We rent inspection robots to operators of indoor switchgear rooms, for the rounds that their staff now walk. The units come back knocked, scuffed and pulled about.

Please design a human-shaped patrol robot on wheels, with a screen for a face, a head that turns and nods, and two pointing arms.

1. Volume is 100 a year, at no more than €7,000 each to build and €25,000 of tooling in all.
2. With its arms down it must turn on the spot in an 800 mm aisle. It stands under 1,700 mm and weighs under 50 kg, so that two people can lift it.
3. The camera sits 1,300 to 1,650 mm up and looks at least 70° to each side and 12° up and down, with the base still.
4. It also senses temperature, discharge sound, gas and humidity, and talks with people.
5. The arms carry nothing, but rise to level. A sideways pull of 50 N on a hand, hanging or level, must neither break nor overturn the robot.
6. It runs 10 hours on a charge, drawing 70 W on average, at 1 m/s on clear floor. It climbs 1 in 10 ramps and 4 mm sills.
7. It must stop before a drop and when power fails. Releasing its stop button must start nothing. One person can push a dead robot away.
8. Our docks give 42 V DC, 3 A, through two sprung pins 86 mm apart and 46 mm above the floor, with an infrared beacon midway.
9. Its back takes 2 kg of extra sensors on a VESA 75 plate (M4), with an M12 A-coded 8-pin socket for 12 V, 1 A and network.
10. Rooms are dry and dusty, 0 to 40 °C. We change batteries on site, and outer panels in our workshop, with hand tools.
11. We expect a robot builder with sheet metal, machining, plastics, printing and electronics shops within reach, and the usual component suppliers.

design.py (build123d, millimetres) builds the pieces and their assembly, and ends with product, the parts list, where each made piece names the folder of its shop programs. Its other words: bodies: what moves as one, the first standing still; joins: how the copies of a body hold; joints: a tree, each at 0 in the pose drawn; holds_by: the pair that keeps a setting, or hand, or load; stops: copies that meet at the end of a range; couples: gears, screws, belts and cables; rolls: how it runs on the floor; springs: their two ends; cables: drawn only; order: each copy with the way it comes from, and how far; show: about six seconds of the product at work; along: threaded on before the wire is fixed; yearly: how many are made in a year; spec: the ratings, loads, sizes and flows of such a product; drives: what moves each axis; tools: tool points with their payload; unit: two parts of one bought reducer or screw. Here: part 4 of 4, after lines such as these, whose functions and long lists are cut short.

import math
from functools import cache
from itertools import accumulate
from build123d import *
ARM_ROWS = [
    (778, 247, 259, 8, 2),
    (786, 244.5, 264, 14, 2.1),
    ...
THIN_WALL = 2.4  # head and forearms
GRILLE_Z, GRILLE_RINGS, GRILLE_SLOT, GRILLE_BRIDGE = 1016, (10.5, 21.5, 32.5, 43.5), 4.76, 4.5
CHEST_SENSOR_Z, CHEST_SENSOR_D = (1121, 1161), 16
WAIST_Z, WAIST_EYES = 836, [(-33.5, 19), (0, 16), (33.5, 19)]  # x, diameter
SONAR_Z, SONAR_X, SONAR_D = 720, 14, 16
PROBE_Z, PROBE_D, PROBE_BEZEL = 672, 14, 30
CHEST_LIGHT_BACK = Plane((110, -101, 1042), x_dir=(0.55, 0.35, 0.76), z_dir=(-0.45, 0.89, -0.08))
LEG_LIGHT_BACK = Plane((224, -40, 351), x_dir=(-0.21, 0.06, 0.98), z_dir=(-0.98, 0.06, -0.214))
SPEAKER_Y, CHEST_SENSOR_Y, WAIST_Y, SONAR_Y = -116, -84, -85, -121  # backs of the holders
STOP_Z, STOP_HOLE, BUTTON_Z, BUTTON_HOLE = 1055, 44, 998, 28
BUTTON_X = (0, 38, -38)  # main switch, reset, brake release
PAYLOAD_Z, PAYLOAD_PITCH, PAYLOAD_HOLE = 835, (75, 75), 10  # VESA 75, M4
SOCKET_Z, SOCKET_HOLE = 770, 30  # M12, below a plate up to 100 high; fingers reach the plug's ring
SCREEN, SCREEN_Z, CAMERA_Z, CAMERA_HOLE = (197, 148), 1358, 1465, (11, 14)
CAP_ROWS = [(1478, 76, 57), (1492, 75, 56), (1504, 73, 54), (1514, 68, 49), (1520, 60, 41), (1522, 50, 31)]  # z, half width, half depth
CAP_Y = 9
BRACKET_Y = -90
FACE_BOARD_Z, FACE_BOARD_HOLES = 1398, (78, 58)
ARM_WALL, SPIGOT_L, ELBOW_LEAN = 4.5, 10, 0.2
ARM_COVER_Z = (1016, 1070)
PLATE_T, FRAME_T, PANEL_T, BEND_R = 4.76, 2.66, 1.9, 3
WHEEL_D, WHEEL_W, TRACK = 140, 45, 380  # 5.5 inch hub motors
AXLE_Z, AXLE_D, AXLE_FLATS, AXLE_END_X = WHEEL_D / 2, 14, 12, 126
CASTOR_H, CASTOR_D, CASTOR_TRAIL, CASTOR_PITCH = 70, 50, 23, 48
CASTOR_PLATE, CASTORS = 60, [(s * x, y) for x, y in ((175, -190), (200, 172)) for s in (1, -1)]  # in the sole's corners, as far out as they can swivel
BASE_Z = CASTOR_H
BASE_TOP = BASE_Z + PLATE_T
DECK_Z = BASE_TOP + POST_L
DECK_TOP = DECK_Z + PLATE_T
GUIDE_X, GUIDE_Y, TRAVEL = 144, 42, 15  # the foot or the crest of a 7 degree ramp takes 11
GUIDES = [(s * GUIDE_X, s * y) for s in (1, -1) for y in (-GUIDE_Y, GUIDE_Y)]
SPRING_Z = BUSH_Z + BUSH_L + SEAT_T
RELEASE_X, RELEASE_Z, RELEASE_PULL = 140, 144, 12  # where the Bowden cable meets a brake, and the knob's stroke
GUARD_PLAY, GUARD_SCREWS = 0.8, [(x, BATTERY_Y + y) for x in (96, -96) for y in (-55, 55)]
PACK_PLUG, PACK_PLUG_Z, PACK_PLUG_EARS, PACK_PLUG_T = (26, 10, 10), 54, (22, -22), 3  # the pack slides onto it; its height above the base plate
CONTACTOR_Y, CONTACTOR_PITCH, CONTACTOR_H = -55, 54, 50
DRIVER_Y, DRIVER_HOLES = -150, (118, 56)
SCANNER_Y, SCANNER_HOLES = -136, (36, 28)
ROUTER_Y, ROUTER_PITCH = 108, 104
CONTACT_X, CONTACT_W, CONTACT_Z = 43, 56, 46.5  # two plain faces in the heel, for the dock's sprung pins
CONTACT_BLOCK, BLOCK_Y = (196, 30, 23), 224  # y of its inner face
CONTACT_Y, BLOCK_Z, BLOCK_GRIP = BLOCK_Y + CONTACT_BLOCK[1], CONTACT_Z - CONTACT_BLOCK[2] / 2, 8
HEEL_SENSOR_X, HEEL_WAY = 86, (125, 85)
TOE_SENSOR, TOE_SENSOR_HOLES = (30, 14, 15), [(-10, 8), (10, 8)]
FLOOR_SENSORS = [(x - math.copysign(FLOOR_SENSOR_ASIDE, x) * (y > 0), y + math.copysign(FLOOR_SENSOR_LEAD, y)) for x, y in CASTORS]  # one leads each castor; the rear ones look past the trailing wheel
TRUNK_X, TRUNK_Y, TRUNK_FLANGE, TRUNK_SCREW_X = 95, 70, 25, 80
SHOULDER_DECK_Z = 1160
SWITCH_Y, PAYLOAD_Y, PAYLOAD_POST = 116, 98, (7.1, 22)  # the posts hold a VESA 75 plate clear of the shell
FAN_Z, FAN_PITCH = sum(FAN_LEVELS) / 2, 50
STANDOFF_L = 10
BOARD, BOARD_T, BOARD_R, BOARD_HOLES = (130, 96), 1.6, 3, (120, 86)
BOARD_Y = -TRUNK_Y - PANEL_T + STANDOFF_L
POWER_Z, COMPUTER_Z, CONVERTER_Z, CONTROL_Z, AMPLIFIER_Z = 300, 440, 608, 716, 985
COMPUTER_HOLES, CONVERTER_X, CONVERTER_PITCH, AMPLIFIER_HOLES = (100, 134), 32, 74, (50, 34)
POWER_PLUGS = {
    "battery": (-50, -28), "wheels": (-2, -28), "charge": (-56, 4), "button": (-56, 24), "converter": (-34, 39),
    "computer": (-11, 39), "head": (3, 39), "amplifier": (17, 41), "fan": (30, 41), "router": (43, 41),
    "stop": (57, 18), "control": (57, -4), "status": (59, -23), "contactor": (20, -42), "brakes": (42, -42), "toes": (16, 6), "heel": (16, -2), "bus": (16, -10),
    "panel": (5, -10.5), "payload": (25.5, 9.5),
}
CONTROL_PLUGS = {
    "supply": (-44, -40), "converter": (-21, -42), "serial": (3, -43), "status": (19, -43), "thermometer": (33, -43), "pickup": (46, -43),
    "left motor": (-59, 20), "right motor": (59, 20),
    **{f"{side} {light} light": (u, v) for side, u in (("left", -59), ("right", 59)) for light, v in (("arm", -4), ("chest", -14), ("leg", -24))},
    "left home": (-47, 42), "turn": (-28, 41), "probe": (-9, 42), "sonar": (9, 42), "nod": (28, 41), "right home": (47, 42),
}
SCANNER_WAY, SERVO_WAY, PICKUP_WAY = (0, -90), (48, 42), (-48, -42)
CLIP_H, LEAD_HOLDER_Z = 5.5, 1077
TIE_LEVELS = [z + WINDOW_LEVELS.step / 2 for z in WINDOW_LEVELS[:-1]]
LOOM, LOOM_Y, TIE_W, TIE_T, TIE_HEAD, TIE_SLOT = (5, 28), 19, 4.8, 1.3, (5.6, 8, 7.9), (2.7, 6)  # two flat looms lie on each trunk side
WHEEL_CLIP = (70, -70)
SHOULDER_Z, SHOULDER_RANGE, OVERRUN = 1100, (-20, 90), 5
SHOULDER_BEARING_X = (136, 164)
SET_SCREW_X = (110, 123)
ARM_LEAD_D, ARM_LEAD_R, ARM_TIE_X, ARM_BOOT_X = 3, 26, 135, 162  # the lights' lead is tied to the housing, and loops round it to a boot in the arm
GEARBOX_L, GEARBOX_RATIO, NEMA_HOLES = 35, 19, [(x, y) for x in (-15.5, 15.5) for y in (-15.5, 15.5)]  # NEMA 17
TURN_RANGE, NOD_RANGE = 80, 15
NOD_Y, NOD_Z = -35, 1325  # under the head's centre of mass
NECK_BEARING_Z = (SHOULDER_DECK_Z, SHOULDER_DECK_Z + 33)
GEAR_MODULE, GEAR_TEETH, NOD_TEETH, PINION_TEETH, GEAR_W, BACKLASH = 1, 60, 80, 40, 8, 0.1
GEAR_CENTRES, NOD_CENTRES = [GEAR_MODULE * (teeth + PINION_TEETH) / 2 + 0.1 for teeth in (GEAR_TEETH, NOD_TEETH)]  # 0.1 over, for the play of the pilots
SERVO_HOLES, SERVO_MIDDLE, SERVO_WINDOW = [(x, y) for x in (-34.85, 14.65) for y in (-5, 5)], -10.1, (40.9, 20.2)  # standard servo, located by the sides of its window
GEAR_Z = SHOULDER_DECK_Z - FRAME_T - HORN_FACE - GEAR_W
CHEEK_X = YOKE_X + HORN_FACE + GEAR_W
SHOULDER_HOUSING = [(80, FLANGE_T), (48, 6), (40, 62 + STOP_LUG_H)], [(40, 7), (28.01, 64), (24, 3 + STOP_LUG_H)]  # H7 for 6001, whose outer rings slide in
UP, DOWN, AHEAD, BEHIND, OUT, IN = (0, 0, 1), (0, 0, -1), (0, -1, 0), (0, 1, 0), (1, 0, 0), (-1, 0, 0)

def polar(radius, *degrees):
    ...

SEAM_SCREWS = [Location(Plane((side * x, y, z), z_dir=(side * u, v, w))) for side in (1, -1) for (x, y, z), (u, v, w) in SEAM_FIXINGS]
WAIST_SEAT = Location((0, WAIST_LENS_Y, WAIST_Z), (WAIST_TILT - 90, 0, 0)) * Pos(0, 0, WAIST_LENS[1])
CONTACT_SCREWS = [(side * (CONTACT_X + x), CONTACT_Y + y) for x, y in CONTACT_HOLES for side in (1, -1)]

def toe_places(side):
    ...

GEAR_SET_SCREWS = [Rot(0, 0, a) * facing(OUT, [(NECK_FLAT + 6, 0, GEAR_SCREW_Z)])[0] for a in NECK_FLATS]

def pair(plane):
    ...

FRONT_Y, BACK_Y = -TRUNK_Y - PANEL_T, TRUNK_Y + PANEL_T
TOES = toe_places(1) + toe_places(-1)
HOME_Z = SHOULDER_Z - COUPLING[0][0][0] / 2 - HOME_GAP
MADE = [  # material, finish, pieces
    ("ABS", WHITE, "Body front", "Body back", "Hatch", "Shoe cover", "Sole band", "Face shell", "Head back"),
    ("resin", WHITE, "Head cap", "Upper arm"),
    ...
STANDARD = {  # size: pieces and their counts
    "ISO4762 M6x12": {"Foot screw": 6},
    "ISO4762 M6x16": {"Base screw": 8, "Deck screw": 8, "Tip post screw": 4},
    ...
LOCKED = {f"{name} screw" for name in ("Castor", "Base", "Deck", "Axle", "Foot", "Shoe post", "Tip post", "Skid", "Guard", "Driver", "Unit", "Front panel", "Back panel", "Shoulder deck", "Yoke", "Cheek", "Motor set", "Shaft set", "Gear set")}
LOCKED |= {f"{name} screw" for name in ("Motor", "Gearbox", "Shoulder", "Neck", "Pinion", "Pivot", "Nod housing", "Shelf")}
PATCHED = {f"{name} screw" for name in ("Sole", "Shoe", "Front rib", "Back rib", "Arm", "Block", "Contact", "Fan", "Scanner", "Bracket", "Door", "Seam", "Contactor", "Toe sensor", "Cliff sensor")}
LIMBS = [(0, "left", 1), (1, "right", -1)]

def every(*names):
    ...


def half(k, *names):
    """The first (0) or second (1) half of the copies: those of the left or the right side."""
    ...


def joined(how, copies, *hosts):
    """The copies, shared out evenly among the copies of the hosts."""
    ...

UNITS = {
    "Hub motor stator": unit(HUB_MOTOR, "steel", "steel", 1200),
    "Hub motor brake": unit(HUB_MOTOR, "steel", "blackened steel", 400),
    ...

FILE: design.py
def cable(d, colour, *way, bend=4):
    """A lead along these corners, rounded to so many diameters; a name among them is the body that carries the corners after it."""
    body, spots = "base", []
    for item in way:
        if isinstance(item, str):
            body = item
        else:
            spots.append((body, Vector(item)))
    runs = [b[1] - a[1] for a, b in zip(spots, spots[1:])]
    through = [(*spots[0], runs[0])]
    for k, ((body, corner), before, after) in enumerate(zip(spots[1:], runs, runs[1:])):
        room = min(before.length * (0.48 if k else 0.95), after.length * (0.48 if k < len(runs) - 2 else 0.95))
        cut = min(bend * d * max(math.tan(math.radians(before.get_angle(after)) / 2), 0.5), room)
        through += [(body, corner - before.normalized() * cut, before), (body, corner + after.normalized() * cut, after)]
    through.append((*spots[-1], runs[-1]))
    return {"d": d, "finish": f"{colour} plastic", "through": [[body, list(p), list(run.normalized())] for body, p, run in through]}


def twin(*way, spread=(0.6, 0.6, 0.6)):
    """A red and a black wire side by side."""
    return [cable(1.4, colour, *(p if isinstance(p, str) else Vector(p) + Vector(spread) * s for p in way)) for s, colour in ((1, "red"), (-1, "black"))]


def plug(board, name, y, shift=0):
    """The first two corners of a lead that leaves a board's plug and runs in the trunk at y."""
    plugs, z = (POWER_PLUGS, POWER_Z) if board == "power" else (CONTROL_PLUGS, CONTROL_Z)
    u, v = plugs[name]
    return (-u, BOARD_Y + BOARD_T, z + v + shift), (-u, y, z + v + shift)


def port(x, z, y, face=42 - TRUNK_Y):
    """The last two corners of a lead that runs at y and ends on the back of a unit, the computer if no face is given."""
    return (x, y, z), (x, face, z)


LOOMS = {  # side, and behind (supply) or in front (signals): the leads and their diameters, from the middle outward
    (1, 1): {"network": 4, "head": 4, "payload": 3, "left leg light": 3, "panel": 3, "button": 4, "left release": 5},
    (-1, 1): {"amplifier": 3, "control": 5, "right leg light": 3, "status": 3, "coil stop": 4, "axes stop": 5, "right release": 5},
    (1, -1): {"payload network": 4, "turn": 4, "left motor": 4, "left home": 3, "left arm light": ARM_LEAD_D, "left chest light": 3},
    (-1, -1): {"camera": 4, "nod": 4, "right motor": 4, "right home": 3, "right arm light": ARM_LEAD_D, "right chest light": 3, "thermometer": 3, "pickup": 3},
}
LANES = {  # x, y
    name: (s * (TRUNK_X - FRAME_T - LOOM[0] / 2), way * (LOOM_Y - LOOM[1] / 2 + far - d / 2))
    for (s, way), leads in LOOMS.items() for (name, d), far in zip(leads.items(), accumulate(leads.values()))
}
LOOM_TOP = TIE_LEVELS[-1] + 25


def loomed(board, name, to=LOOM_TOP, lane=None, shift=0):
    """The corners of a lead from a board's plug across to its loom, and along it to that height."""
    x, y = LANES[lane or name]
    start, corner = plug(board, name, y, shift)
    return start, corner, (x, y, corner[2]), (x, y, to)


def from_computer(lane, x, to=LOOM_TOP):
    """The same from a socket of the navigation computer."""
    return *port(x, COMPUTER_Z + 48, LANES[lane][1])[::-1], (*LANES[lane], COMPUTER_Z + 90), (*LANES[lane], to)


def between_boards(d, colour, name, end):
    socket_end = plug("control", end, LANES[name][1])[::-1]
    return cable(d, colour, *loomed("power", name, socket_end[0][2] - 40), *socket_end)


def arm_lead(side, s):
    """Hangs three quarters round the shoulder housing, between tie and boot: the loop opens as the arm rises."""
    strip_z, top, on_housing = sum(ARM_COVER_Z) / 2, SHOULDER_Z + ARM_LEAD_R, -(SHOULDER_HOUSING[0][-1][0] + ARM_LEAD_D) / 2
    lead = cable(ARM_LEAD_D, "black", *loomed("control", f"{side} arm light", 975), (s * 118, on_housing - 3, 1030), (s * 118, on_housing, SHOULDER_Z), (s * (ARM_TIE_X + TIE_W / 2), on_housing, SHOULDER_Z))
    for body, x, angle in (("base", 145, 215), ("base", 148, 260), (f"{side} arm", 150, 370), (f"{side} arm", 152, 420)):
        (y, z), = polar(ARM_LEAD_R, angle)
        lead["through"].append([body, [s * x, y, SHOULDER_Z + z], [0, -z / ARM_LEAD_R, y / ARM_LEAD_R]])
    lead["through"] += cable(ARM_LEAD_D, "black", f"{side} arm", (s * ARM_BOOT_X, 0, top), (s * 214, 0, top), (s * 232, s * 28, strip_z + 25),
                             (s * 245.5, s * 26, strip_z), (s * 245.5, s * 5, strip_z))["through"]
    return lead


def release_cable(side, s):
    """A Bowden cable from the knob on the back to the lever of one brake."""
    (x, y), knob = LANES[f"{side} release"], BUTTON_X[2] + 3 * s
    return cable(5, "black", (knob, SWITCH_Y - 44, BUTTON_Z), (knob, y - 10, BUTTON_Z), (x, y, LOOM_TOP + 5), (x, y, 290), (s * 62, y - 6, DECK_TOP + 10),
                 f"{side} carrier", (s * 62, 8, RELEASE_Z), (s * RELEASE_X, 0, RELEASE_Z), bend=8)


def up_the_neck(x, y):
    return (x, y, 1060), (x, y, 1120), "neck", (x, y, 1240)


def to_the_face(x):
    return (x, 45, 1290), "head", (x, 30, FACE_BOARD_Z - 27), (x, BRACKET_Y + STANDOFF_L + 12, FACE_BOARD_Z - 27)


def toe_port(place, x):
    return [tuple((place * Pos(x, TOE_SENSOR[1] + behind, TOE_SENSOR[2] / 2)).position) for behind in (16, 0)]


def floor_port(k, shift):
    x, y = FLOOR_SENSORS[k]
    return port(x + shift, BASE_TOP + 7, y - math.copysign(22, y), y - math.copysign(7, y))


def side_cables(k, side, s):
    strip_z = sum(ARM_COVER_Z) / 2
    clip_x, clip_z = s * WHEEL_CLIP[0], BASE_TOP + CLIP_H
    inner, middle, outer = toe_places(s)
    return [
        cable(3, "grey", *toe_port(inner, 5 * s)[::-1], *toe_port(middle, -5 * s)),
        cable(3, "grey", *toe_port(middle, 5 * s)[::-1], *toe_port(outer, -5 * s)),
        cable(3, "grey", *toe_port(outer, 5 * s)[::-1], (s * 150, -160, 135), (s * 160, -165, 95), *floor_port(k, 4 * s)),
        cable(5, "black", (s * 53, -150, 92), (clip_x, -150, 92), (clip_x, -100, clip_z), (clip_x, -45, clip_z), (clip_x, -10, 127), (s * 104, 0, 127),
              f"{side} carrier", (s * 104, 0, AXLE_Z), (s * AXLE_END_X, 0, AXLE_Z)),
        cable(3, "grey", *floor_port(k, -4 * s)[::-1], (s * 110, -150, BASE_TOP + 2), (s * 88, -100, BASE_TOP + 2), (s * 88, 25, BASE_TOP + 2), (s * 107, 45, BASE_TOP + 2),
              (s * 108, 135, BASE_TOP + 2), *floor_port(k + 2, -4 * s)),
        cable(4, "black", *loomed("control", f"{side} motor"), (s * 35, 0, 1030), (s * 35, 0, SHOULDER_Z - 21)),
        cable(3, "grey", *loomed("control", f"{side} home", 960), (s * SET_SCREW_X[1], 0, 1020), (s * SET_SCREW_X[1], 0, HOME_Z - 26)),
        *twin(*loomed("control", f"{side} leg light", 365), (s * 150, -20, 351), tuple(pair(LEG_LIGHT_BACK)[k].position)),
        *twin(*loomed("control", f"{side} chest light", 970), (s * 114, -24, 985), (s * 108, -80, 1035), tuple(pair(CHEST_LIGHT_BACK)[k].position)),
        arm_lead(side, s),
        release_cable(side, s),
        *twin(f"{side} arm", (s * 245.5, -s * 5, strip_z), (s * 245.5, -s * 20, strip_z), (s * 230, -s * 20, 1006.5), (s * 230, -s * 5, 1006.5)),
    ]


def put(copies, way=None, travel=40):
    return {"put": copies} | ({"from": way, "travel": travel} if way else {})


def aside(name, steps, way, travel):
    return [{"group": name, "steps": steps}, put([f"@{name}"], way, travel)]


def wheel_unit(k, side, s):
    return aside(f"{side} wheel unit", [
        put(half(k, "Wheel carrier")), put(half(k, "Guide ball bush"), UP, 70), put(half(k, "Upper bush circlip"), UP), put(half(k, "Lower bush circlip"), DOWN), put(half(k, "Spring seat"), UP),
        put(half(k, "Hub motor stator", "Hub motor brake", "Hub motor rotor", "Tyre"), (s, 0, 0), 60), put(half(k, "Axle cap"), DOWN, 80), put(half(k, "Axle screw"), DOWN, 90)], UP, 240)


def toe_unit(k, side, s):
    return aside(f"{side} toe sensors", [put(half(k, "Sensor shelf")), put(half(k, "Toe sensor"), UP), put(half(k, "Toe sensor screw"), DOWN)], UP, 120)


def sensor_unit(holder, fixings, *sensors, way=BEHIND):
    """A holder with its sensors, which lead it to its place in the shell."""
    inserts, screws = ([put(every(name)[fixings], way)] if fixings else [] for name in ("Holder insert", "Holder screw"))
    return aside(holder.lower(), [put(every(holder)), *inserts, put(every(*sensors), way, 60), *screws], BEHIND, 180)


def one_by_one(copies, places, travel):
    return [put([copy], tuple(Plane(place).z_dir), travel) for copy, place in zip(copies, places)]


SEAM_STRIPS = [f"{name} strip-{n}" for n in (1, 2) for name in ("Skirt", "Skirt", "Waist", "Shoulder")]  # the strip under each seam screw


def strip_unit(strip):
    inserts = [step for step, host in zip(one_by_one(every("Seam insert"), SEAM_SCREWS, 20), SEAM_STRIPS) if host == strip]
    return aside(strip.lower().replace("-", " "), [put([strip]), *inserts], BEHIND, 60)


def trunk_side(k, side, s):
    return aside(f"{side} trunk side", [
        put(half(k, "Trunk side")), put(half(k, "Front nut"), BEHIND), put(half(k, "Back nut"), AHEAD), put(half(k, "Ledge nut"), DOWN, 10),
        put(half(k, "Shoulder nut"), (-s, 0, 0))], UP, 60)


def shoulder_unit(k, side, s):
    out, inward = (s, 0, 0), (-s, 0, 0)
    near, far = zip(half(k, "Shoulder bearing inner"), half(k, "Shoulder bearing outer"))
    return aside(f"{side} shoulder", [
        put(half(k, "Shoulder housing")), put(far, inward, 90), put(half(k, "Shoulder spacer"), inward, 80), put(near, inward, 60),
        put(half(k, "Bore circlip"), inward, 50),
        *aside(f"{side} stub", [put(half(k, "Shoulder shaft")), put(half(k, "Arm stop pin"), out)], out, 80), put(half(k, "Shaft circlip"), inward, 50),
        *aside(f"{side} motor", [
            put(half(k, "Shoulder motor", "Shoulder motor rotor")), put(half(k, "Gearbox case", "Gearbox sun", "Gearbox output"), out), put(half(k, "Motor screw"), out, 60),
            put(half(k, "Motor flange"), out), put(half(k, "Gearbox screw"), out),
            put(half(k, "Shoulder coupling"), out), put(half(k, "Motor set screw"), UP)], inward, 50),
        put(half(k, "Shaft set screw"), UP), put(half(k, "Home switch"), DOWN), put(half(k, "Switch lock nut"), DOWN)], out, 110) + [put(half(k, "Shoulder screw"), out, 110)]


def arm(k, side, s):
    out = (s, 0, 0)
    upper, lower = half(k, "Arm LED strip")
    return aside(f"{side} arm", [
        put(half(k, "Upper arm")), {"put": half(k, "Arm lead boot"), "path": [(s * 36, 0, 0), (0, 0, -22), (s * 80, 0, 0)]},
        put(half(k, "Arm insert"), out, 60), put([upper], out, 60), put([lower], (s * 0.35, 0, -1)), put(half(k, "Forearm"), (s * ELBOW_LEAN, 0, -1))], out, 60) + [
        put(half(k, "Arm screw"), out, 110), put(half(k, "Arm light cover"), out, 60), put(half(k, "Arm cover screw"), out, 60)]


ORDER = [
    put(every("Base plate")), put(every("Sole band"), DOWN), put(every("Sole screw"), DOWN, 70),
    *[put(castor, DOWN, 80) for castor in zip(every("Castor plate"), every("Castor fork"), every("Castor wheel"))], put(every("Castor screw"), DOWN, 90),
    put(every("Tip post"), DOWN, 80), put(every("Tip post screw"), UP), put(every("Skid screw"), DOWN),
    *wheel_unit(*LIMBS[0]), *wheel_unit(*LIMBS[1]),
    put(every("Deck post", "Shoe post", "Guide rod"), UP, 100), put(every("Base screw", "Shoe post screw"), DOWN, 90), put(every("Wheel spring"), UP, 100),
    *aside("guard", [put(every("Battery guard")), put(every("Door nut"), AHEAD, 20), put(every("Battery plug stud"), BEHIND, 20), put(every("Battery plug"), AHEAD), put(every("Battery plug nut"), AHEAD)], UP, 160),
    put(every("Wheel driver", "Wheel contactor", "Wheel lead clip", "Cliff sensor", "Shelf standoff") + half(1, "Deck grommet"), UP, 160),
    put(every("Guard screw", "Driver screw", "Contactor screw", "Cliff sensor screw"), UP, 160),
    *toe_unit(*LIMBS[0]), *toe_unit(*LIMBS[1]), put(every("Shelf screw"), UP, 120),
    *aside("contact block", [
        put(every("Contact block")), put(every("Contact insert"), DOWN), put(every("Charge contact"), DOWN), put(every("Ring terminal"), DOWN),
        put(every("Contact screw"), DOWN), put(every("Dock receiver", "Heel sensor"), AHEAD, 90)], DOWN, 80),
    put(every("Block screw"), DOWN, 80),
    *aside("deck", [put(every("Top deck")), put(every("Foot nut", "Router nut", "Laser scanner"), DOWN), put(every("Router") + half(0, "Deck grommet"), UP), put(every("Scanner screw", "Router screw"), UP)], UP, 80),
    put(every("Deck screw"), UP), put(every("Shoe cover"), UP, 200), put(every("Shoe screw"), UP, 100),
    *trunk_side(*LIMBS[0]), *trunk_side(*LIMBS[1]), put(every("Foot screw"), UP),
    *aside("equipment", [
        put(every("Equipment panel")), put(every("Board standoff", "Unit nut"), AHEAD),
        put(every("Power board", "Control board", "Navigation computer", "Main converter", "Servo converter"), BEHIND), put(every("Board screw", "Unit screw"), BEHIND, 60)], AHEAD, 120),
    *aside("chest panel", [
        put(every("Chest panel")), put(every("Amplifier standoff"), AHEAD), put(every("Amplifier"), BEHIND), put(every("Amplifier screw"), BEHIND),
        *aside("lead holder", [put(every("Lead holder")), put(every("Lead holder insert"), AHEAD)], BEHIND, 40), put(every("Lead holder screw"), AHEAD)], AHEAD, 120),
    put(every("Front panel screw"), AHEAD),
    *[step for k, name in enumerate(("Front hip rib", "Front chest rib")) for step in aside(name.lower(), [put(every(name)), put(half(k, "Front rib insert"), BEHIND, 80), put(half(k, "Front insert"), AHEAD)], AHEAD, 160)],
    put(every("Front rib screw"), BEHIND, 160),
    *shoulder_unit(*LIMBS[0]), *shoulder_unit(*LIMBS[1]),
    *aside("neck", [
        put(every("Shoulder deck")), put(every("Neck nut"), DOWN), put(every("Neck grommet"), UP), put(every("Turn servo case", "Turn servo output"), DOWN, 70),
        put(every("Turn servo screw"), DOWN), put(every("Turn servo nut"), UP),
        *aside("neck housing", [
            put(every("Neck housing")), put(half(1, "Neck bearing inner", "Neck bearing outer"), DOWN, 60), put(every("Neck spacer"), DOWN, 50),
            put(half(0, "Neck bearing inner", "Neck bearing outer"), DOWN), put(every("Neck stop pin"), DOWN)], UP, 60),
        put(every("Neck screw"), UP, 60), put(every("Neck shaft"), UP, 90),
        *aside("neck gear", [put(every("Neck gear")), put(every("Gear stop pin"), UP)], DOWN, 50),
        *one_by_one(every("Gear set screw"), GEAR_SET_SCREWS, 25),
        put(half(0, "Neck pinion"), DOWN), put(half(0, "Pinion screw"), DOWN),
        *aside("yoke", [
            put(every("Nod housing")), put(every("Servo cheek"), OUT), put(half(0, "Nod bush"), OUT), put(half(0, "Nod housing screw"), OUT),
            put(every("Pivot cheek"), IN), put(half(1, "Nod bush"), IN), put(half(1, "Nod housing screw"), IN)], UP, 40),
        put(every("Yoke screw"), UP, 160), put(every("Nod servo case", "Nod servo output"), OUT, 60), put(every("Nod servo screw"), OUT), put(every("Nod servo nut"), IN),
        put(half(1, "Neck pinion"), OUT), put(half(1, "Pinion screw"), OUT)], UP, 60),
    put(every("Shoulder deck screw"), UP),
    *aside("fan", [put(every("Fan plate")), put(every("Fan nut"), AHEAD), put(every("Fan frame", "Fan rotor"), BEHIND), put(every("Fan duct"), BEHIND), put(every("Fan screw"), BEHIND, 120)], BEHIND, 60),
    *aside("switches", [
        put(every("Switch bracket")), put(every("Emergency stop body", "Emergency stop head"), BEHIND), put(every("Main switch body", "Main switch button"), BEHIND, 60),
        put(every("Reset switch body", "Reset switch button"), BEHIND, 60), put(every("Brake release body", "Brake release knob"), BEHIND, 60),
        put(every("Emergency stop nut", "Main switch nut", "Reset switch nut", "Brake release nut"), AHEAD, 60), put(every("Emergency stop contacts"), AHEAD, 60)], BEHIND, 60),
    *aside("payload mount", [put(every("Payload bracket")), put(every("Payload standoff"), AHEAD), put(every("Payload socket"), BEHIND), put(every("Payload socket nut"), AHEAD)], BEHIND, 60),
    put(every("Back panel screw"), BEHIND, 100), put(every("Loom tie", "Shoulder tie")) | {"in_place": "tied"},
    *aside("body front", [
        put(every("Body front")), put(every("Chest plate"), AHEAD), put(every("Left leg lens"), IN), put(every("Right leg lens"), OUT),
        put(every("Left chest lens", "Right chest lens"), BEHIND, 180),
        *one_by_one(every("Chest LED strip", "Leg LED strip"), pair(CHEST_LIGHT_BACK) + pair(LEG_LIGHT_BACK), 20),
        *sensor_unit("Speaker holder", slice(0, 4), "Speaker"), *sensor_unit("Depth camera holder", slice(4, 6), "Depth camera", way=tuple(Plane(WAIST_SEAT).z_dir)),
        *sensor_unit("Sonar holder", slice(6, 8), "Sonar", "Gas probe"), *sensor_unit("Chest sensor holder", None, "Infrared thermometer", "Sound pickup"),
        *[step for strip in dict.fromkeys(SEAM_STRIPS) for step in strip_unit(strip)]], AHEAD, 300), put(every("Front screw"), AHEAD),
    *[step for k, name in enumerate(("Back hip rib", "Back chest rib")) for step in aside(name.lower(), [put(every(name)), put(half(k, "Back rib insert"), BEHIND)], BEHIND, 160)],
    put(every("Back rib screw"), BEHIND, 120),
    *aside("face", [
        put(every("Face shell")), put(every("Chin trim"), BEHIND, 60), put(every("Display frame"), BEHIND, 70), put(every("Head hoop"), BEHIND), put(half(0, "Hoop insert"), OUT), put(half(1, "Hoop insert"), IN),
        put(every("Face insert", "Display gasket"), BEHIND, 70), put(every("Display", "Head camera"), BEHIND, 70),
        *aside("head bracket", [put(every("Head bracket")), put(every("Face standoff"), AHEAD), put(every("Face computer"), BEHIND, 100), put(every("Face computer screw"), BEHIND, 100),
                                *aside("nod gear", [put(every("Nod gear")), put(every("Nod stop pin"), IN)], IN, 30), put(every("Cheek screw"), OUT)], BEHIND, 70),
        put(every("Bracket screw", "Camera screw"), BEHIND, 110)], AHEAD, 160),
    put(every("Nod pivot"), IN, 220), put(every("Pivot screw"), OUT, 110),
    *arm(*LIMBS[0]), *arm(*LIMBS[1]),
    *aside("body back", [put(every("Body back")), put(every("Hatch frame"), AHEAD, 230), put(every("Hatch insert"), BEHIND)], BEHIND, 300), put(every("Back screw"), BEHIND),
    *one_by_one(every("Seam screw"), SEAM_SCREWS, 20),
    *aside("head back", [put(every("Head back")), put(every("Nape trim"), AHEAD, 160), put(every("Head cap"), UP), put(every("Microphone array"), DOWN, 320)], BEHIND, 140),
    put(half(0, "Head screw"), OUT), put(half(1, "Head screw"), IN),
    put(every("Battery"), BEHIND, 260),  # with the robot standing; it finds its plug at the end of the tunnel
    *aside("battery door", [put(every("Battery door")), put(every("Battery pad"), AHEAD)], BEHIND, 60), put(every("Door screw"), BEHIND, 60), *aside("hatch", [put(every("Hatch")), put(every("Fan filter"), AHEAD)], BEHIND, 80), put(every("Hatch screw"), BEHIND),
]


def hinge(name, on, moves, at, axis, limits=None):
    return {"name": name, "type": "hinge", "on": on, "moves": moves, "at": at, "axis": axis} | ({"range": limits} if limits else {})


def slide(name, moves, at, axis, limits):
    return {"name": name, "type": "slide", "on": "base", "moves": moves, "at": at, "axis": axis, "range": limits}


product = {
    "name": "Humanoid wheeled patrol robot for substation inspection",
    "yearly": 100,
    "pieces": {
        **{name: {"folder": name.lower().replace(" ", "_"), "material": material, "finish": finish} for material, finish, *names in MADE for name in names},
        **{name: {"bought": size + ", thread lock" * (name in LOCKED) + ", nylon patch" * (name in PATCHED)} for size, pieces in STANDARD.items() for name in pieces},
        **UNITS,
    },
    "bodies": {
        "base": every("Base plate"),
        **{f"{side} carrier": half(k, "Wheel carrier", "Guide ball bush", "Upper bush circlip", "Lower bush circlip", "Spring seat", "Hub motor stator", "Hub motor brake", "Axle cap", "Axle screw") for k, side, _ in LIMBS},
        **{f"{side} wheel": half(k, "Hub motor rotor", "Tyre") for k, side, _ in LIMBS},
        **{f"castor {part} {n}": [f"Castor {part}-{n}"] for part in ("fork", "wheel") for n in range(1, 5)},
        **{f"{side} arm": half(k, "Gearbox output", "Shoulder coupling", "Motor set screw", "Shaft set screw", "Shoulder shaft", "Shoulder bearing inner", "Shaft circlip", "Arm stop pin",
                               "Upper arm", "Forearm", "Arm insert", "Arm LED strip", "Arm lead boot", "Arm screw", "Arm light cover", "Arm cover screw") for k, side, _ in LIMBS},
        **{f"{side} rotor": half(k, "Shoulder motor rotor", "Gearbox sun") for k, side, _ in LIMBS},
        "pinion": every("Turn servo output") + half(0, "Neck pinion", "Pinion screw"),
        "nod pinion": every("Nod servo output") + half(1, "Neck pinion", "Pinion screw"),
        "neck": every("Neck shaft", "Neck bearing inner", "Neck gear", "Gear set screw", "Gear stop pin", "Servo cheek", "Pivot cheek", "Yoke screw", "Nod servo case", "Nod servo screw", "Nod servo nut",
                      "Nod housing", "Nod housing screw", "Nod bush"),
        "head": every("Head bracket", "Nod gear", "Nod stop pin", "Nod pivot", "Pivot screw", "Cheek screw", "Face standoff", "Face computer", "Face computer screw", "Face shell", "Display frame", "Head hoop", "Hoop insert", "Face insert", "Display gasket", "Display",
                      "Bracket screw", "Head camera", "Camera screw", "Head back", "Head cap", "Microphone array", "Head screw", "Chin trim", "Nape trim"),
        "fan": every("Fan rotor"),
        "stop button": every("Emergency stop head"),
        "main switch": every("Main switch button"),
        "reset button": every("Reset switch button"),
        "brake release": every("Brake release knob"),
    },
    # Pressed bushes and bearings are drawn at their nominal size, without the hundredths of their fits
    "joins": [
        *joined("press", every("Door nut", "Battery plug stud"), "Battery guard"), *joined("press", every("Payload standoff"), "Payload bracket"),
        *[[insert, strip, "press"] for insert, strip in zip(every("Seam insert"), SEAM_STRIPS)],
        *joined("press", every("Contact insert"), "Contact block"), *joined("press", every("Foot nut", "Router nut"), "Top deck"),
        *[join for nut in ("Front nut", "Back nut", "Shoulder nut", "Ledge nut") for join in joined("press", every(nut), "Trunk side")],
        *joined("press", every("Board standoff", "Unit nut"), "Equipment panel"), *joined("press", every("Amplifier standoff"), "Chest panel"),
        *joined("press", every("Fan nut"), "Fan plate"), *joined("press", every("Neck nut"), "Shoulder deck"), *joined("press", every("Gearbox sun"), "Shoulder motor rotor"),
        *joined("press", every("Nod stop pin"), "Nod gear"), *joined("press", every("Spring seat"), "Guide ball bush"), *joined("press", every("Lead holder insert"), "Lead holder"),
        *joined("press", every("Shoulder bearing inner"), "Shoulder shaft"), *joined("press", every("Arm stop pin"), "Shoulder shaft"),
        *joined("press", every("Neck stop pin"), "Neck housing"), *joined("press", every("Neck bearing inner"), "Neck shaft"),
        *joined("press", every("Gear stop pin"), "Neck gear"), *joined("press", every("Nod bush"), "Nod housing"), *joined("press", every("Face standoff"), "Head bracket"),
        *joined("press", every("Face insert"), "Display frame"), *joined("press", every("Hoop insert"), "Head hoop"), *joined("press", every("Hatch insert"), "Hatch frame"),
        *joined("press", every("Front insert"), "Front hip rib", "Front chest rib"), *joined("glue", every("Fan filter"), "Hatch"),  # self-adhesive
        *joined("press", every("Front rib insert"), "Front hip rib", "Front chest rib"), *joined("press", every("Back rib insert"), "Back hip rib", "Back chest rib"),
        *joined("press", every("Holder insert"), "Speaker holder", "Speaker holder", "Depth camera holder", "Sonar holder"),
        *joined("glue", every("Left chest lens", "Right chest lens", "Left leg lens", "Right leg lens", "Chest plate",
                              "Speaker holder", "Chest sensor holder", "Depth camera holder", "Sonar holder", "Skirt strip", "Waist strip", "Shoulder strip"), "Body front"),
        *joined("glue", every("Chest LED strip", "Leg LED strip"), "Left chest lens", "Right chest lens", "Left leg lens", "Right leg lens"),
        *joined("glue", every("Infrared thermometer", "Sound pickup"), "Chest sensor holder"), *joined("glue", every("Gas probe"), "Sonar holder"),  # hot-melt, which lets go for a change
        *joined("glue", every("Hatch frame"), "Body back"), *joined("glue", every("Head cap"), "Head back"), *joined("glue", every("Microphone array"), "Head cap"),
        *joined("glue", every("Dock receiver", "Heel sensor"), "Contact block"), *joined("glue", every("Display frame", "Head hoop"), "Face shell"),
        *joined("glue", every("Forearm"), "Upper arm"), *joined("glue", every("Arm insert"), "Upper arm"), *joined("glue", every("Arm LED strip"), "Upper arm"),
        *joined("glue", every("Battery pad"), "Battery door"), *joined("glue", every("Wheel lead clip"), "Base plate"), *joined("glue", every("Chin trim", "Nape trim"), "Face shell", "Head back"),  # self-adhesive
        *joined("glue", every("Arm lead boot"), "Upper arm"), *joined("tie", every("Loom tie"), "Trunk side"), *joined("tie", every("Shoulder tie"), "Shoulder housing"),
        *joined("glue", every("Display gasket"), "Display"), *joined("glue", every("Display gasket"), "Face shell"),  # double-sided foam tape
    ],
    "joints": [
        *[slide(f"{side} suspension", f"{side} carrier", [s * GUIDE_X, 0, SPRING_Z], UP, [-TRAVEL, TRAVEL]) for _, side, s in LIMBS],  # the wheels rise over ridges, and drop only where the floor falls away
        *[hinge(f"{side} wheel", f"{side} carrier", f"{side} wheel", [s * TRACK / 2, 0, AXLE_Z], OUT) for _, side, s in LIMBS],
        *[hinge(f"castor swivel {n}", "base", f"castor fork {n}", [x, y, BASE_Z], UP) for n, (x, y) in enumerate(CASTORS, 1)],
        *[hinge(f"castor wheel {n}", f"castor fork {n}", f"castor wheel {n}", [x, y + CASTOR_TRAIL, CASTOR_D / 2], OUT) for n, (x, y) in enumerate(CASTORS, 1)],
        *[hinge(f"{side} shoulder", "base", f"{side} arm", [s * sum(SHOULDER_BEARING_X) / 2, 0, SHOULDER_Z], IN, SHOULDER_RANGE) for _, side, s in LIMBS],
        *[hinge(f"{side} shoulder rotor", "base", f"{side} rotor", [s * (TRUNK_X - 54), 0, SHOULDER_Z], IN) for _, side, s in LIMBS],
        hinge("head turn", "base", "neck", [0, 0, NECK_BEARING_Z[1]], UP, [-TURN_RANGE, TURN_RANGE]),
        hinge("turn pinion", "base", "pinion", [GEAR_CENTRES, 0, GEAR_Z], UP),
        hinge("head nod", "neck", "head", [0, NOD_Y, NOD_Z], OUT, [-NOD_RANGE, NOD_RANGE]),  # the controller's limits, just short of the stop pin
        hinge("nod pinion", "neck", "nod pinion", [CHEEK_X, NOD_Y + NOD_CENTRES, NOD_Z], OUT),
        hinge("fan", "base", "fan", [0, BACK_Y, FAN_Z], BEHIND),
        slide("stop button", "stop button", [0, SWITCH_Y, STOP_Z], AHEAD, [0, 5]),
        slide("main switch", "main switch", [0, SWITCH_Y, BUTTON_Z], AHEAD, [0, 3]),
        slide("reset button", "reset button", [BUTTON_X[1], SWITCH_Y, BUTTON_Z], AHEAD, [0, 3]),
        slide("brake release", "brake release", [BUTTON_X[2], SWITCH_Y, BUTTON_Z], BEHIND, [0, RELEASE_PULL]) | {"holds_by": ["Brake release body-1", "Brake release knob-1"]},
    ],
    "stops": [stop for k, side, _ in LIMBS for stop in (
        {"joint": f"{side} suspension", "at": -TRAVEL, "between": [half(k, "Guide ball bush")[0], "Base plate-1"]},
        {"joint": f"{side} suspension", "at": TRAVEL, "between": [half(k, "Spring seat")[0], "Top deck-1"]})],
    "couples": [
        {"follows": "turn pinion", "drive": "head turn", "ratio": -GEAR_TEETH / PINION_TEETH, "between": ["Neck pinion-1", "Neck gear-1"]},
        {"follows": "nod pinion", "drive": "head nod", "ratio": -NOD_TEETH / PINION_TEETH, "between": ["Neck pinion-2", "Nod gear-1"]},
        *[{"follows": f"{side} shoulder rotor", "drive": f"{side} shoulder", "ratio": GEARBOX_RATIO, "between": half(k, "Gearbox sun", "Gearbox output"), "unit": True} for k, side, _ in LIMBS],
    ],
    "springs": [{"copy": copy, "from": ["left carrier" if x > 0 else "right carrier", [x, y, SPRING_Z]], "to": ["base", [x, y, DECK_Z]]} for copy, (x, y) in zip(every("Wheel spring"), GUIDES)],
    "drives": [
        *[{"joint": f"{side} wheel", "by": half(k, "Hub motor stator", "Hub motor rotor"), "rated": 3, "peak": 8, "speed": 900, "brake": True} for k, side, _ in LIMBS],  # 1.1 m/s
        *[{"joint": f"{side} shoulder", "by": half(k, "Shoulder motor", "Shoulder motor rotor"), "rated": 2, "peak": 4, "speed": 60} for k, side, _ in LIMBS],
        {"joint": "head turn", "by": ["Turn servo case-1", "Turn servo output-1"], "rated": 1, "peak": 3, "speed": 60},
        {"joint": "head nod", "by": ["Nod servo case-1", "Nod servo output-1"], "rated": 1, "peak": 2.5, "speed": 40},
    ],
    "tools": [{"on": "Payload bracket-1", "at": [0, PAYLOAD_Y - PANEL_T + PAYLOAD_POST[1], PAYLOAD_Z], "payload_kg": 2}],  # further inspection sensors
    "rolls": {"along": AHEAD, "wheels": [["left wheel", "Tyre-1"], ["right wheel", "Tyre-2"], *[[f"castor wheel {n}", f"Castor wheel-{n}"] for n in range(1, 5)]]},

    # Supply rails
    #   37 V, 25 A fuse: battery to the power board. The dock's 42 V, 3 A joins it through a 5 A fuse and a diode; the control board measures both.
    #   37 V wheels, 16 A peak: through the contactor to the wheel driver. The contactor closes once a resistor, behind a 0.2 A resettable fuse, has charged the driver.
    #   37 V logic, 5 A fuse: through the main switch to the main converter and, by a 2 A fuse, the stop button and the stop relay, to the contactor's coil and the brakes (0.16 A each).
    #   12 V, 10 A: main converter to the power board, with a fuse for each of the two computers, control board, amplifier, fan, router, sensor bus and payload socket (1 A).
    #   12 V axes, 5 A fuse, beside 4.5 A for the rest: through the second contacts of stop button and stop relay to the stepper drivers and the servo converter.
    #   12 V lights and home switches: 0.75 A fuse on the control board.
    #   7.4 V, 5 A: servo converter to both neck servos. 5 V, 0.5 A: the control board's regulator to its controller and sensors.
    # Drivers and inputs, each with a lead of its own below; plugs that fit the same socket have the same supply on the same pins
    #   Hub motors with their Hall sensors, encoders and brakes: wheel driver, commanded by the navigation computer over CAN. It lets the brakes close at a standstill.
    #   Shoulder steppers: two A4988 on the control board, 1.2 A a phase; home switches: its inputs. Neck servos: its pulse outputs and angle inputs; it measures the nod's current, and backs off if the head is held.
    #   Sonar, gas probe, thermometer, sound pickup, lights, the contactor's mirror contact: control board, on RS-232 to the navigation computer.
    #   Toe, cliff and heel sensors, dock receiver: the navigation computer's second CAN port, joined with their supply on the power board.
    #   CAN terminators, ISO 11898-2: the wheel bus has the 120 ohm of computer and driver switched on; the sensor bus is a star, with 60 ohm at its centre on the power board and none elsewhere.
    #   Scanner, depth camera, router, payload socket: navigation computer. Display, head camera, microphones, amplifier: face computer.
    #   Stop button: its first contact drops the contactor and both brakes, its second cuts arms, neck and the wheel driver's enable; the computers stay on.
    #   Stop relay: in series with both contacts, it holds itself only after the reset button, and only while both are closed, the control board's heartbeat runs and the brake release is home.
    #   The heartbeat ends on a drop in the floor, a wheel that disobeys, 0.2 s of silence from the navigation computer, or a contactor that hasn't closed in 2 s.
    #   The brakes close whenever power goes: their 86 N stop the robot from 1.1 m/s in 0.3 m, and in 0.75 m down 7 degrees. The release knob frees them with no power.
    # Speeds: 1.1 m/s only over floor that the depth camera has seen, from 0.6 m ahead of the castors; 0.5 m/s on ramps.
    #   Elsewhere, and backward, 0.25 m/s: it then stops in 41 mm, and the cliff sensors lead their castors by 65.
    #   After each change of direction 0.05 m/s, until the castors have swung round: an unswung wheel is only 19 mm behind its sensor.
    # A lead of several cores is drawn as one cable, and ends at the place of its keyed plug
    "cables": [
        cable(7, "red", *plug("power", "battery", 12), (46, 12, 210), (0, 12, 180), (0, 12, BASE_TOP + PACK_PLUG_Z + 6)),
        cable(2, "green", (-BOARD_HOLES[0] / 2, BOARD_Y + 3, POWER_Z + BOARD_HOLES[1] / 2), (-66, 42, POWER_Z + BOARD_HOLES[1] / 2), (-66, 42, 185),
              (*GUARD_SCREWS[2], 185), (*GUARD_SCREWS[2], BASE_TOP + PANEL_T + 2)),  # bonds the base plate to ground; its two lugs are left out
        cable(4, "red", *plug("power", "wheels", -24, 2.5), (8, -24, 160), (10, CONTACTOR_Y, 155), (10, CONTACTOR_Y, BASE_TOP + CONTACTOR_H)),
        cable(4, "red", (-10, CONTACTOR_Y, BASE_TOP + CONTACTOR_H), (-10, CONTACTOR_Y, 148), (-34, -124, 148), (-34, -124, BASE_TOP + 30)),
        cable(4, "black", *plug("power", "wheels", -28, -2.5), (-8, -28, 160), (-44, -124, 156), (-44, -124, BASE_TOP + 30)),
        cable(4, "yellow", *plug("power", "contactor", -24), (-16, -16, 180), *port(0, BASE_TOP + 25, -12, CONTACTOR_Y + 20)),
        cable(4, "yellow", *plug("power", "brakes", -26), *port(-42, BASE_TOP + 18, -26, DRIVER_Y + 38)),
        *[cable(3, colour, *plug("power", "charge", 40 + 3 * s, 2.5 * s), (56, 40 + 3 * s, 166), (HEEL_WAY[0] + 4 * s, HEEL_WAY[1] - 3, 166), (HEEL_WAY[0] + 4 * s, HEEL_WAY[1] - 3, 48 - 2 * s),
                (x, 150, 48), (x, 195, BLOCK_Z - PANEL_T - 2.2), (x, y - 14, BLOCK_Z - PANEL_T - 2.2)) for s, colour, (x, y) in zip((1, -1), ("red", "black"), CONTACT_SCREWS)],
        cable(3, "grey", *plug("power", "bus", -16), *port(-24, COMPUTER_Z - 48, -16)),
        cable(3, "grey", *plug("power", "toes", -20), (-28, -20, 165), (-70, -110, 150), (-60, -180, 135), *toe_port(TOES[3], 5)),
        cable(3, "grey", *floor_port(3, -4)[::-1], (-170, 150, BASE_TOP + 7), (-100, 150, 110), (-90, 150, 156), (90, 150, 156), (100, 150, 110), (170, 150, BASE_TOP + 7), *floor_port(2, 4)),
        cable(3, "grey", *plug("power", "heel", 38), (-16, 38, 160), (70, 50, 160), (HEEL_WAY[0], HEEL_WAY[1] + 4, 160), (HEEL_WAY[0], HEEL_WAY[1] + 4, 54), (90, 130, 54), *port(HEEL_SENSOR_X + 4, CONTACT_Z, 190, BLOCK_Y - 2)),
        *[cable(3, "grey", *port(s * (HEEL_SENSOR_X - 4), CONTACT_Z + 4, 162, BLOCK_Y - 2)[::-1], *port(s * 4, CONTACT_Z + 4, 162, BLOCK_Y - 2)) for s in (1, -1)],
        cable(3, "red", *plug("power", "router", 56), (-20, ROUTER_Y - 21, 290), (-20, ROUTER_Y - 21, DECK_TOP + 24)),
        between_boards(3, "grey", "status", "status"),
        cable(4, "red", *loomed("power", "button"), *port(0, BUTTON_Z, 52, SWITCH_Y - 36)),
        cable(3, "yellow", *loomed("power", "panel"), *port(BUTTON_X[1] + 3, BUTTON_Z, 56, SWITCH_Y - 36)),
        cable(3, "yellow", *port(BUTTON_X[1] - 3, BUTTON_Z + 5, 58, SWITCH_Y - 36)[::-1], (0, 54, BUTTON_Z + 16), *port(BUTTON_X[2], BUTTON_Z + 5, 54, SWITCH_Y - 44)),
        cable(4, "yellow", *loomed("power", "stop", 960, "coil stop", 6), *port(5, STOP_Z - 14, 38, SWITCH_Y - 47)),
        cable(5, "yellow", *loomed("power", "stop", 960, "axes stop", -6), *port(-5, STOP_Z - 14, 44, SWITCH_Y - 47)),
        cable(3, "red", *loomed("power", "payload", SOCKET_Z - 30), *port(-2, SOCKET_Z - 2, 55, PAYLOAD_Y - 15)),
        cable(4, "blue", *from_computer("payload network", 36, SOCKET_Z - 30), (60, 0, SOCKET_Z), *port(2, SOCKET_Z + 2, 55, PAYLOAD_Y - 15)),
        cable(6, "red", *plug("power", "converter", 14), *port(CONVERTER_X, CONVERTER_Z - 22, 14, 24 - TRUNK_Y)),
        cable(5, "red", *plug("control", "converter", -14), *port(-CONVERTER_X, CONVERTER_Z + 22, -14, 24 - TRUNK_Y)),
        between_boards(5, "red", "control", "supply"),
        cable(4, "red", *plug("power", "computer", -8), *port(8, COMPUTER_Z - 48, -8)),
        *twin(*plug("power", "fan", 80), (-10, 80, 375), (-10, 80, FAN_Z - 30), spread=(1.25, 0, 0)),
        cable(3, "red", *loomed("power", "amplifier"), *port(-14, AMPLIFIER_Z - 10, -30, BOARD_Y + 12)),
        cable(4, "red", *loomed("power", "head"), (-3.5, 14, 1020), *up_the_neck(-3.5, 3.5), *to_the_face(-22)),
        cable(4, "blue", *from_computer("network", 12), (10, 5, 1020), *up_the_neck(3.5, 3.5), *to_the_face(0)),
        cable(3, "grey", *port(-10, AMPLIFIER_Z + 10, -25, BOARD_Y + 12)[::-1], *up_the_neck(-3.5, -3.5), *to_the_face(-11)),
        cable(4, "orange", *loomed("control", "nod"), (3.5, -8, 1020), *up_the_neck(3.5, -3.5), (13, NOD_Y + NOD_CENTRES, 1270), (13, NOD_Y + NOD_CENTRES, NOD_Z + 3 * SERVO_MIDDLE)),
        cable(4, "orange", *loomed("control", "turn"), (70, -10, 980), (*SERVO_WAY, 1060), (*SERVO_WAY, 1180), (GEAR_CENTRES, -SERVO_MIDDLE, 1180)),
        cable(3, "grey", *plug("control", "serial", -4), *port(-30, COMPUTER_Z + 48, -4)),
        cable(4, "blue", *port(-36, COMPUTER_Z - 48, -2)[::-1], (-36, -2, 172), (40, -90, 172), (44, -124, 150), (44, -124, BASE_TOP + 30)),
        cable(3, "blue", *port(20, COMPUTER_Z - 48, -10)[::-1], (20, -10, 232), (*SCANNER_WAY, 232), (*SCANNER_WAY, DECK_Z - 15), (0, SCANNER_Y + 31, DECK_Z - 15)),
        cable(4, "blue", *port(44, COMPUTER_Z - 48, 2)[::-1], (20, 40, 290), (20, ROUTER_Y - 21, 290), (20, ROUTER_Y - 21, DECK_TOP + 24)),
        cable(4, "blue", *from_computer("camera", -48, WAIST_Z), *[tuple((WAIST_SEAT * Pos(-30, 0, z)).position) for z in (45, 20)]),
        cable(3, "grey", *plug("control", "sonar", -34), (-10, -34, 800), (-10, -96, 800), *port(0, SONAR_Z, -96, SONAR_Y + 8)),
        cable(3, "grey", *plug("control", "probe", -34), (10, -34, 806), (10, -86, 806), *port(0, PROBE_Z, -86, SONAR_Y + 8)),
        cable(3, "grey", *loomed("control", "thermometer"), (-20, -36, 1040), *port(0, CHEST_SENSOR_Z[0], -40, CHEST_SENSOR_Y + 2)),
        cable(3, "grey", *loomed("control", "pickup"), (-40, -44, 1040), (*PICKUP_WAY, 1135), (*PICKUP_WAY, SHOULDER_DECK_Z + 14), (-8, -62, SHOULDER_DECK_Z + 10), (-4, CHEST_SENSOR_Y + 2, CHEST_SENSOR_Z[1] + 6)),
        cable(3, "black", *port(12, AMPLIFIER_Z + 10, -34, BOARD_Y + 12)[::-1], *port(12, GRILLE_Z + 16, -34, SPEAKER_Y + 34)),
        cable(4, "grey", "head", *port(24, FACE_BOARD_Z - 27, -52, BRACKET_Y + STANDOFF_L + 12)[::-1], *port(4, 1345, -56, BRACKET_Y)),
        cable(4, "black", "head", *port(0, FACE_BOARD_Z + 29, -58, BRACKET_Y + STANDOFF_L + 8)[::-1], *port(0, CAMERA_Z, -58, BRACKET_Y + BOARD_T)),
        cable(4, "black", "head", *port(15, FACE_BOARD_Z + 29, -30, BRACKET_Y + STANDOFF_L + 8)[::-1], (0, CAP_Y, 1450), (0, CAP_Y, CAP_ROWS[-1][0] - THIN_WALL - 6)),
        *side_cables(*LIMBS[0]),
        *side_cables(*LIMBS[1]),
    ],
    "order": ORDER,
    "show": [
        {"light": True, "seconds": 0.3},
        {"move": {"roll": 500, "left shoulder": 20, "right shoulder": -15}, "seconds": 1.2},
        {"move": {"head turn": 70, "left shoulder": 85, "right shoulder": 0}, "seconds": 1.2},
        {"move": {"head nod": 12}, "seconds": 0.5},
        {"move": {"head turn": -60, "head nod": -10, "left shoulder": 0, "right shoulder": 85}, "seconds": 2.2},
        {"move": {"roll": 1000, "head turn": 0, "head nod": 0, "right shoulder": 0}, "seconds": 1.5},
    ],
    "spec": {
        "size": [570, 540, 1522], "grams": 42000, "volts": 37, "watts": 70, "run_hours": 10,
        "mates": [["Payload bracket-1", "VESA 75"]],
        "loads": [{"on": "Forearm-1", "newtons": 50, "way": OUT, "at": [ARM_ROWS[2][1], 0, ARM_ROWS[2][0]]}],  # a pull on a hand
    },
}
